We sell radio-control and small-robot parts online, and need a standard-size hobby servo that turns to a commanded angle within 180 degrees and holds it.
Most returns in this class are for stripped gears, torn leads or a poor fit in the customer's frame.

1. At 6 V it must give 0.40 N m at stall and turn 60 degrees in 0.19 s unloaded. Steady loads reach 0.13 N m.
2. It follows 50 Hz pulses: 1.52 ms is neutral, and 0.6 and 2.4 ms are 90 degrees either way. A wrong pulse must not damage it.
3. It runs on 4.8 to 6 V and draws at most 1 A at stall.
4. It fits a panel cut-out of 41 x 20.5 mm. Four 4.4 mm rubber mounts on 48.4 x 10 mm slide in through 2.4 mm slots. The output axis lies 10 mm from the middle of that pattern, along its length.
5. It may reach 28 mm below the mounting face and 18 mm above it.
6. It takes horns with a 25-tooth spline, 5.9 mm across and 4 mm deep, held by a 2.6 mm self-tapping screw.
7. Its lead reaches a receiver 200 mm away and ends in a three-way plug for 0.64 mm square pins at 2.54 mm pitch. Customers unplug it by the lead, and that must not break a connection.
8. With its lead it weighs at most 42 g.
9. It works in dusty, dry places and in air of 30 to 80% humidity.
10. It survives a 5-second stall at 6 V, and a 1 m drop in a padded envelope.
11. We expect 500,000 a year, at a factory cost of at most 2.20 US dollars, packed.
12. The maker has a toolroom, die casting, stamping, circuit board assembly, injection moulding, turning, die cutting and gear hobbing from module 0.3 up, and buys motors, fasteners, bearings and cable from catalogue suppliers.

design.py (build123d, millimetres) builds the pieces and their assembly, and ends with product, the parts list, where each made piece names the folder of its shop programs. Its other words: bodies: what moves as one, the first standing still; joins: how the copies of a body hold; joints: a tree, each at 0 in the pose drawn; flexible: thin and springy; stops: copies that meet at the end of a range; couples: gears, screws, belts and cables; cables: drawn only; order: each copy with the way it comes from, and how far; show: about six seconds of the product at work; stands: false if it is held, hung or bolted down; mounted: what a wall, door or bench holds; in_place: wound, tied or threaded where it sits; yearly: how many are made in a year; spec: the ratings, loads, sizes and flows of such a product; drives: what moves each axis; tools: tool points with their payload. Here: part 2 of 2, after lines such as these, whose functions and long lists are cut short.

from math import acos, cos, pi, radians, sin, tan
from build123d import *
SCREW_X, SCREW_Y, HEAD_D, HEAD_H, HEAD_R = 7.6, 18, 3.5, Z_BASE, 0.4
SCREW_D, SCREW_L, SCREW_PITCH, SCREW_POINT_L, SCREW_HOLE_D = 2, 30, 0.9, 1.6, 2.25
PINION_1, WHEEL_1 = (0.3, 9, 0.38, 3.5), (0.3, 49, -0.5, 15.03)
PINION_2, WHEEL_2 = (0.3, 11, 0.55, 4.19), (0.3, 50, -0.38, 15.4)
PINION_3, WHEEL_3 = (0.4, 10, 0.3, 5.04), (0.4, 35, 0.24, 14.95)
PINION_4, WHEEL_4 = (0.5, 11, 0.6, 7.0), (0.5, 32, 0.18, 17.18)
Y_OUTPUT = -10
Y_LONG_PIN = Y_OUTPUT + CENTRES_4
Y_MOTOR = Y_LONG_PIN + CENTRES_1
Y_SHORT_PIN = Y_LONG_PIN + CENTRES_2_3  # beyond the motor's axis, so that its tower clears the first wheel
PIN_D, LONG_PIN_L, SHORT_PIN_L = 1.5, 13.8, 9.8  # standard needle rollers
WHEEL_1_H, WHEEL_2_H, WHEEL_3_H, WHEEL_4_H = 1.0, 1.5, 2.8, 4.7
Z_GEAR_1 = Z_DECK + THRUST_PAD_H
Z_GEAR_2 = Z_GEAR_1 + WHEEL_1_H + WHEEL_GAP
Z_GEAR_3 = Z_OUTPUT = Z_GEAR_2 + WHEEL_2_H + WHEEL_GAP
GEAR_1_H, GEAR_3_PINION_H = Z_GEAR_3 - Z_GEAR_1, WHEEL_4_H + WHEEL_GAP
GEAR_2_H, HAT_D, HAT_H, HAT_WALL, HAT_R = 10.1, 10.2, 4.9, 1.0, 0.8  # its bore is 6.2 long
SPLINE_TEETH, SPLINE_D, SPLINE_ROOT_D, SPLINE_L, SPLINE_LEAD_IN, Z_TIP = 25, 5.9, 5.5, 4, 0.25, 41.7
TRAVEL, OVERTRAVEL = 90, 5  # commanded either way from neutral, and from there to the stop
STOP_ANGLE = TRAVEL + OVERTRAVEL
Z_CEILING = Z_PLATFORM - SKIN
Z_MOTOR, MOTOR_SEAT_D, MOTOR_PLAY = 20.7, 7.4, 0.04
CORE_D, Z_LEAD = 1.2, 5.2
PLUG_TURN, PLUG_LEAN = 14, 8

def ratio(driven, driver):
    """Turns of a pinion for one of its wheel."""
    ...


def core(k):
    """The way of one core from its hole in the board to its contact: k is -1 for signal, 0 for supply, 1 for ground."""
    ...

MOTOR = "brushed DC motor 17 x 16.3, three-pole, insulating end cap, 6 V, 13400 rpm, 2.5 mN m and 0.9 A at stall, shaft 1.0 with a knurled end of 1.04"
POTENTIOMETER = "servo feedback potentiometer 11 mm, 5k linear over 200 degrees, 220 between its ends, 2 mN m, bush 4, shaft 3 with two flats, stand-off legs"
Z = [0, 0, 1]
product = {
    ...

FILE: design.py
    "pieces": {
        "Top case": {"folder": "top_case", "material": "ABS", "finish": "black plastic"},
        "Middle case": {"folder": "middle_case", "material": "ABS", "finish": "black plastic"},
        "Bottom cover": {"folder": "bottom_cover", "material": "ABS", "finish": "black plastic"},
        "Label": {"folder": "label", "material": "PET", "finish": "#050505 plastic"},
        "Output bush": {"folder": "output_bush", "material": "PA6", "finish": "white plastic"},
        "Output gear": {"folder": "output_gear", "material": "acetal (POM)", "finish": "white plastic"},
        "Third gear": {"folder": "third_gear", "material": "PA6", "finish": "white plastic"},
        "Second gear": {"folder": "second_gear", "material": "acetal (POM)", "finish": "white plastic"},
        "First gear": {"folder": "first_gear", "material": "PA6", "finish": "white plastic"},
        "Motor pinion": {"folder": "motor_pinion", "material": "brass C360", "finish": "brass"},
        "Circuit board": {"folder": "circuit_board", "material": "FR4", "finish": "green plastic"},
        "Grommet": {"folder": "grommet", "material": "TPE", "finish": "black rubber"},
        "Plug housing": {"folder": "plug_housing", "material": "PA6", "finish": "black plastic"},
        "Glue bead": {"bought": "hot-melt adhesive resin, one bead", "material": "resin", "finish": "#d8b060 plastic", "grams": 0.03},
        "Socket contact": {"bought": "crimp socket contact 2.54, 28 AWG, 3 A, with latching lance", "material": "phosphor bronze", "finish": "gold", "grams": 0.08, "flexible": True},
        "Long pin": {"bought": f"needle roller {PIN_D} x {LONG_PIN_L}, hardened and ground steel pin", "material": "steel", "finish": "steel", "grams": 0.19},
        "Short pin": {"bought": f"needle roller {PIN_D} x {SHORT_PIN_L}, hardened and ground steel pin", "material": "steel", "finish": "steel", "grams": 0.13},
        "Case screw": {"bought": f"thread-forming screw for plastics {SCREW_D} x {SCREW_L}, low pan head {HEAD_D}, cross recess PH0", "material": "steel", "finish": "blackened steel", "grams": 0.65,
                       "threads": [{"male": True, "d": SCREW_D, "pitch": -SCREW_PITCH, "from": [0, 0, 0], "to": [0, 0, -SCREW_L]}]},
        "Motor": {"bought": MOTOR, "material": "steel", "finish": "zinc steel", "grams": 15.7},
        "Motor shaft": {"bought": MOTOR, "material": "steel", "finish": "steel", "grams": 0.13},
        "Potentiometer": {"bought": POTENTIOMETER, "material": "PA6", "finish": "black plastic", "grams": 1.4},
        "Potentiometer shaft": {"bought": POTENTIOMETER, "material": "PA6", "finish": "black plastic", "grams": 0.12},
    },
    "bodies": {
        "case": ["Middle case-1"],
        "output": ["Output gear-1", "Potentiometer shaft-1"],
        "third gear": ["Third gear-1"],
        "second gear": ["Second gear-1"],
        "first gear": ["First gear-1"],
        "rotor": ["Motor shaft-1", "Motor pinion-1"],
    },
    "joins": [
        ["Output bush-1", "Top case-1", "press"],  # on its lands; the output gear's shoulder keeps it in
        ["Short pin-1", "Middle case-1", "press"],  # on crush ribs
        ["Motor pinion-1", "Motor shaft-1", "press"],  # on the knurl
        ["Motor-1", "Middle case-1", "press"],  # on four crush ribs, centred by its boss
        ["Potentiometer-1", "Middle case-1", "press"],  # on four crush ribs, centred by its bush; its legs hold it up on its seat
        ["Potentiometer shaft-1", "Output gear-1", "press"],  # keyed by its two flats, on crush ribs
        ["Motor-1", "Circuit board-1", "solder"],
        ["Potentiometer-1", "Circuit board-1", "solder"],
        ["Glue bead-1", "Circuit board-1", "glue"],
        ["Label-1", "Top case-1", "glue"],
        *[[f"Socket contact-{n}", "Plug housing-1", "snap"] for n in (1, 2, 3)],
    ],
    "joints": [
        {"name": "output", "type": "hinge", "on": "case", "moves": "output", "at": [0, Y_OUTPUT, Z_CEILING], "axis": Z, "range": [-STOP_ANGLE, STOP_ANGLE]},
        {"name": "third gear", "type": "hinge", "on": "case", "moves": "third gear", "at": [0, Y_LONG_PIN, Z_GEAR_3 + GEAR_3_PINION_H], "axis": Z},
        {"name": "second gear", "type": "hinge", "on": "case", "moves": "second gear", "at": [0, Y_SHORT_PIN, Z_GEAR_2 + HAT_H], "axis": Z},
        {"name": "first gear", "type": "hinge", "on": "case", "moves": "first gear", "at": [0, Y_LONG_PIN, Z_GEAR_1 + WHEEL_1_H], "axis": Z},
        {"name": "rotor", "type": "hinge", "on": "case", "moves": "rotor", "at": [0, Y_MOTOR, Z_MOTOR], "axis": Z},
    ],
    "stops": [{"joint": "output", "at": side * STOP_ANGLE, "between": ["Output gear-1", "Top case-1"]} for side in (-1, 1)],
    "couples": [
        {"follows": "third gear", "drive": "output", "ratio": ratio(WHEEL_4, PINION_4), "between": ["Third gear-1", "Output gear-1"]},
        {"follows": "second gear", "drive": "third gear", "ratio": ratio(WHEEL_3, PINION_3), "between": ["Second gear-1", "Third gear-1"]},
        {"follows": "first gear", "drive": "second gear", "ratio": ratio(WHEEL_2, PINION_2), "between": ["First gear-1", "Second gear-1"]},
        {"follows": "rotor", "drive": "first gear", "ratio": ratio(WHEEL_1, PINION_1), "between": ["Motor pinion-1", "First gear-1"]},
    ],
    # 2.5 mN m x 252 x 65% gives 0.40 N m at stall, and 13,400 rpm / 252 gives 53 rpm without load; steady loads stay under a third of stall.
    # The 65% needs silicone grease on the teeth, on both pins and their thrust faces, on the spigot and in the bush.
    # At stall, with one tooth carrying all and the plays open, the acetal teeth see 53 MPa at most and the nylon ones 40.
    # Stalled on an end stop, the tab presses with 65 N on 3.5 mm2.
    "drives": [{"joint": "output", "by": ["Motor-1", "Motor shaft-1"], "rated": 0.13, "peak": 0.40, "speed": 318, "brake": False}],
    # On a 30 mm horn 1.3 kg stalls it and 0.44 kg is its steady load; the horn is the user's, so the load stands on the spline
    "tools": [{"on": "Output gear-1", "at": [0, Y_OUTPUT, Z_TIP], "payload_kg": 1.3}],
    # Supply: 4.8 to 6 V from the receiver or controller, 8 mA idle and 0.9 A at stall, on the red and black cores to J1.2 and J1.3.
    # Command: pulses at 50 Hz on the white core to J1.1 and the control chip U1. 1.52 ms is neutral, and 0.6 and 2.4 ms are 90 degrees either way.
    # Feedback: U1's own 2.5 V rail feeds the potentiometer RV1 (0.34 mA) by its soldered legs; its wiper sets U1's reference pulse, 10 us a degree.
    # Motor: its tabs are soldered into the board at M1, in the bridge Q1 to Q4 (3 A) that U1 switches until reference and command agree.
    # Between drive pulses the motor coasts, and a fiftieth of its voltage goes back to U1, which damps the approach.
    # A load that turns the shaft out of the dead band is driven back, with up to the stall torque. Without pulses the bridge is off.
    # There is no brake, stall cut-out or stop button.
    "cables": [
        {"d": CORE_D, "finish": "white plastic", "through": core(-1)},
        {"d": CORE_D, "finish": "#d02820 plastic", "through": core(0)},
        {"d": CORE_D, "finish": "black plastic", "through": core(1)},
    ],
    # The lead goes through the grommet and is soldered before the electrics go in, so these and the plug come as one; gears and
    # bearings are greased as they are fitted, and the potentiometer is turned to neutral before the output gear goes on. These have no step
    "order": [
        {"group": "electrics", "steps": [
            {"put": ["Motor-1", "Motor shaft-1"]},
            {"put": ["Motor pinion-1"], "from": Z, "travel": 5},
            {"put": ["Circuit board-1"], "from": [0, 0, -1], "travel": 5},
            {"put": ["Potentiometer-1", "Potentiometer shaft-1"], "from": Z, "travel": 25},
            {"put": ["Glue bead-1"], "in_place": "poured"},
        ]},
        {"group": "lid", "steps": [
            {"put": ["Top case-1"]},
            {"put": ["Output bush-1"], "from": [0, 0, -1], "travel": 15},
        ]},
        {"group": "plug", "steps": [
            {"put": ["Plug housing-1"]},
            {"put": [f"Socket contact-{n}" for n in (1, 2, 3)], "from": [sin(radians(PLUG_TURN)), -cos(radians(PLUG_TURN)), 0], "travel": 16},
        ]},
        {"put": ["Middle case-1"]},
        {"put": ["@electrics"], "from": [0, 0, -1], "travel": 32},
        {"put": ["Grommet-1"], "from": [0, 0, -1], "travel": 8},
        {"put": ["@plug"], "from": Z, "travel": 10},
        {"put": ["Long pin-1", "Short pin-1"], "from": Z, "travel": 12},
        {"put": ["First gear-1"], "from": Z, "travel": 16},
        {"put": ["Second gear-1"], "from": Z, "travel": 14},
        {"put": ["Output gear-1"], "from": Z, "travel": 10},
        {"put": ["Third gear-1"], "from": Z, "travel": 16},
        {"put": ["@lid"], "from": Z, "travel": 20},
        {"put": ["Bottom cover-1"], "from": [0, 0, -1], "travel": 8},
        {"put": [f"Case screw-{n}" for n in (1, 2, 3, 4)], "from": [0, 0, -1], "travel": 34},
        {"put": ["Label-1"], "from": Z, "travel": 8},
    ],
    "show": [
        {"move": {"output": TRAVEL}, "seconds": 0.6},
        {"move": {"output": TRAVEL}, "seconds": 0.5},
        {"move": {"output": -TRAVEL}, "seconds": 1},
        {"move": {"output": -TRAVEL}, "seconds": 0.5},
        {"move": {"output": -TRAVEL / 2}, "seconds": 0.4},
        {"move": {"output": -TRAVEL / 2}, "seconds": 0.5},
        {"move": {"output": TRAVEL / 2}, "seconds": 1.5, "steady": True},
        {"move": {"output": TRAVEL / 2}, "seconds": 0.5},
        {"move": {"output": 0}, "seconds": 0.5},
    ],
    # Four screws through the lugs hold it in its user's frame, which takes the output's torque
    "stands": False,
    "mounted": ["Top case-1"],
    "spec": {"grams": 37, "volts": 6, "watts": 5.4, "loads": [{"joint": "output", "newton_metres": 0.40}]},  # mass with the lead; power and torque at stall
}
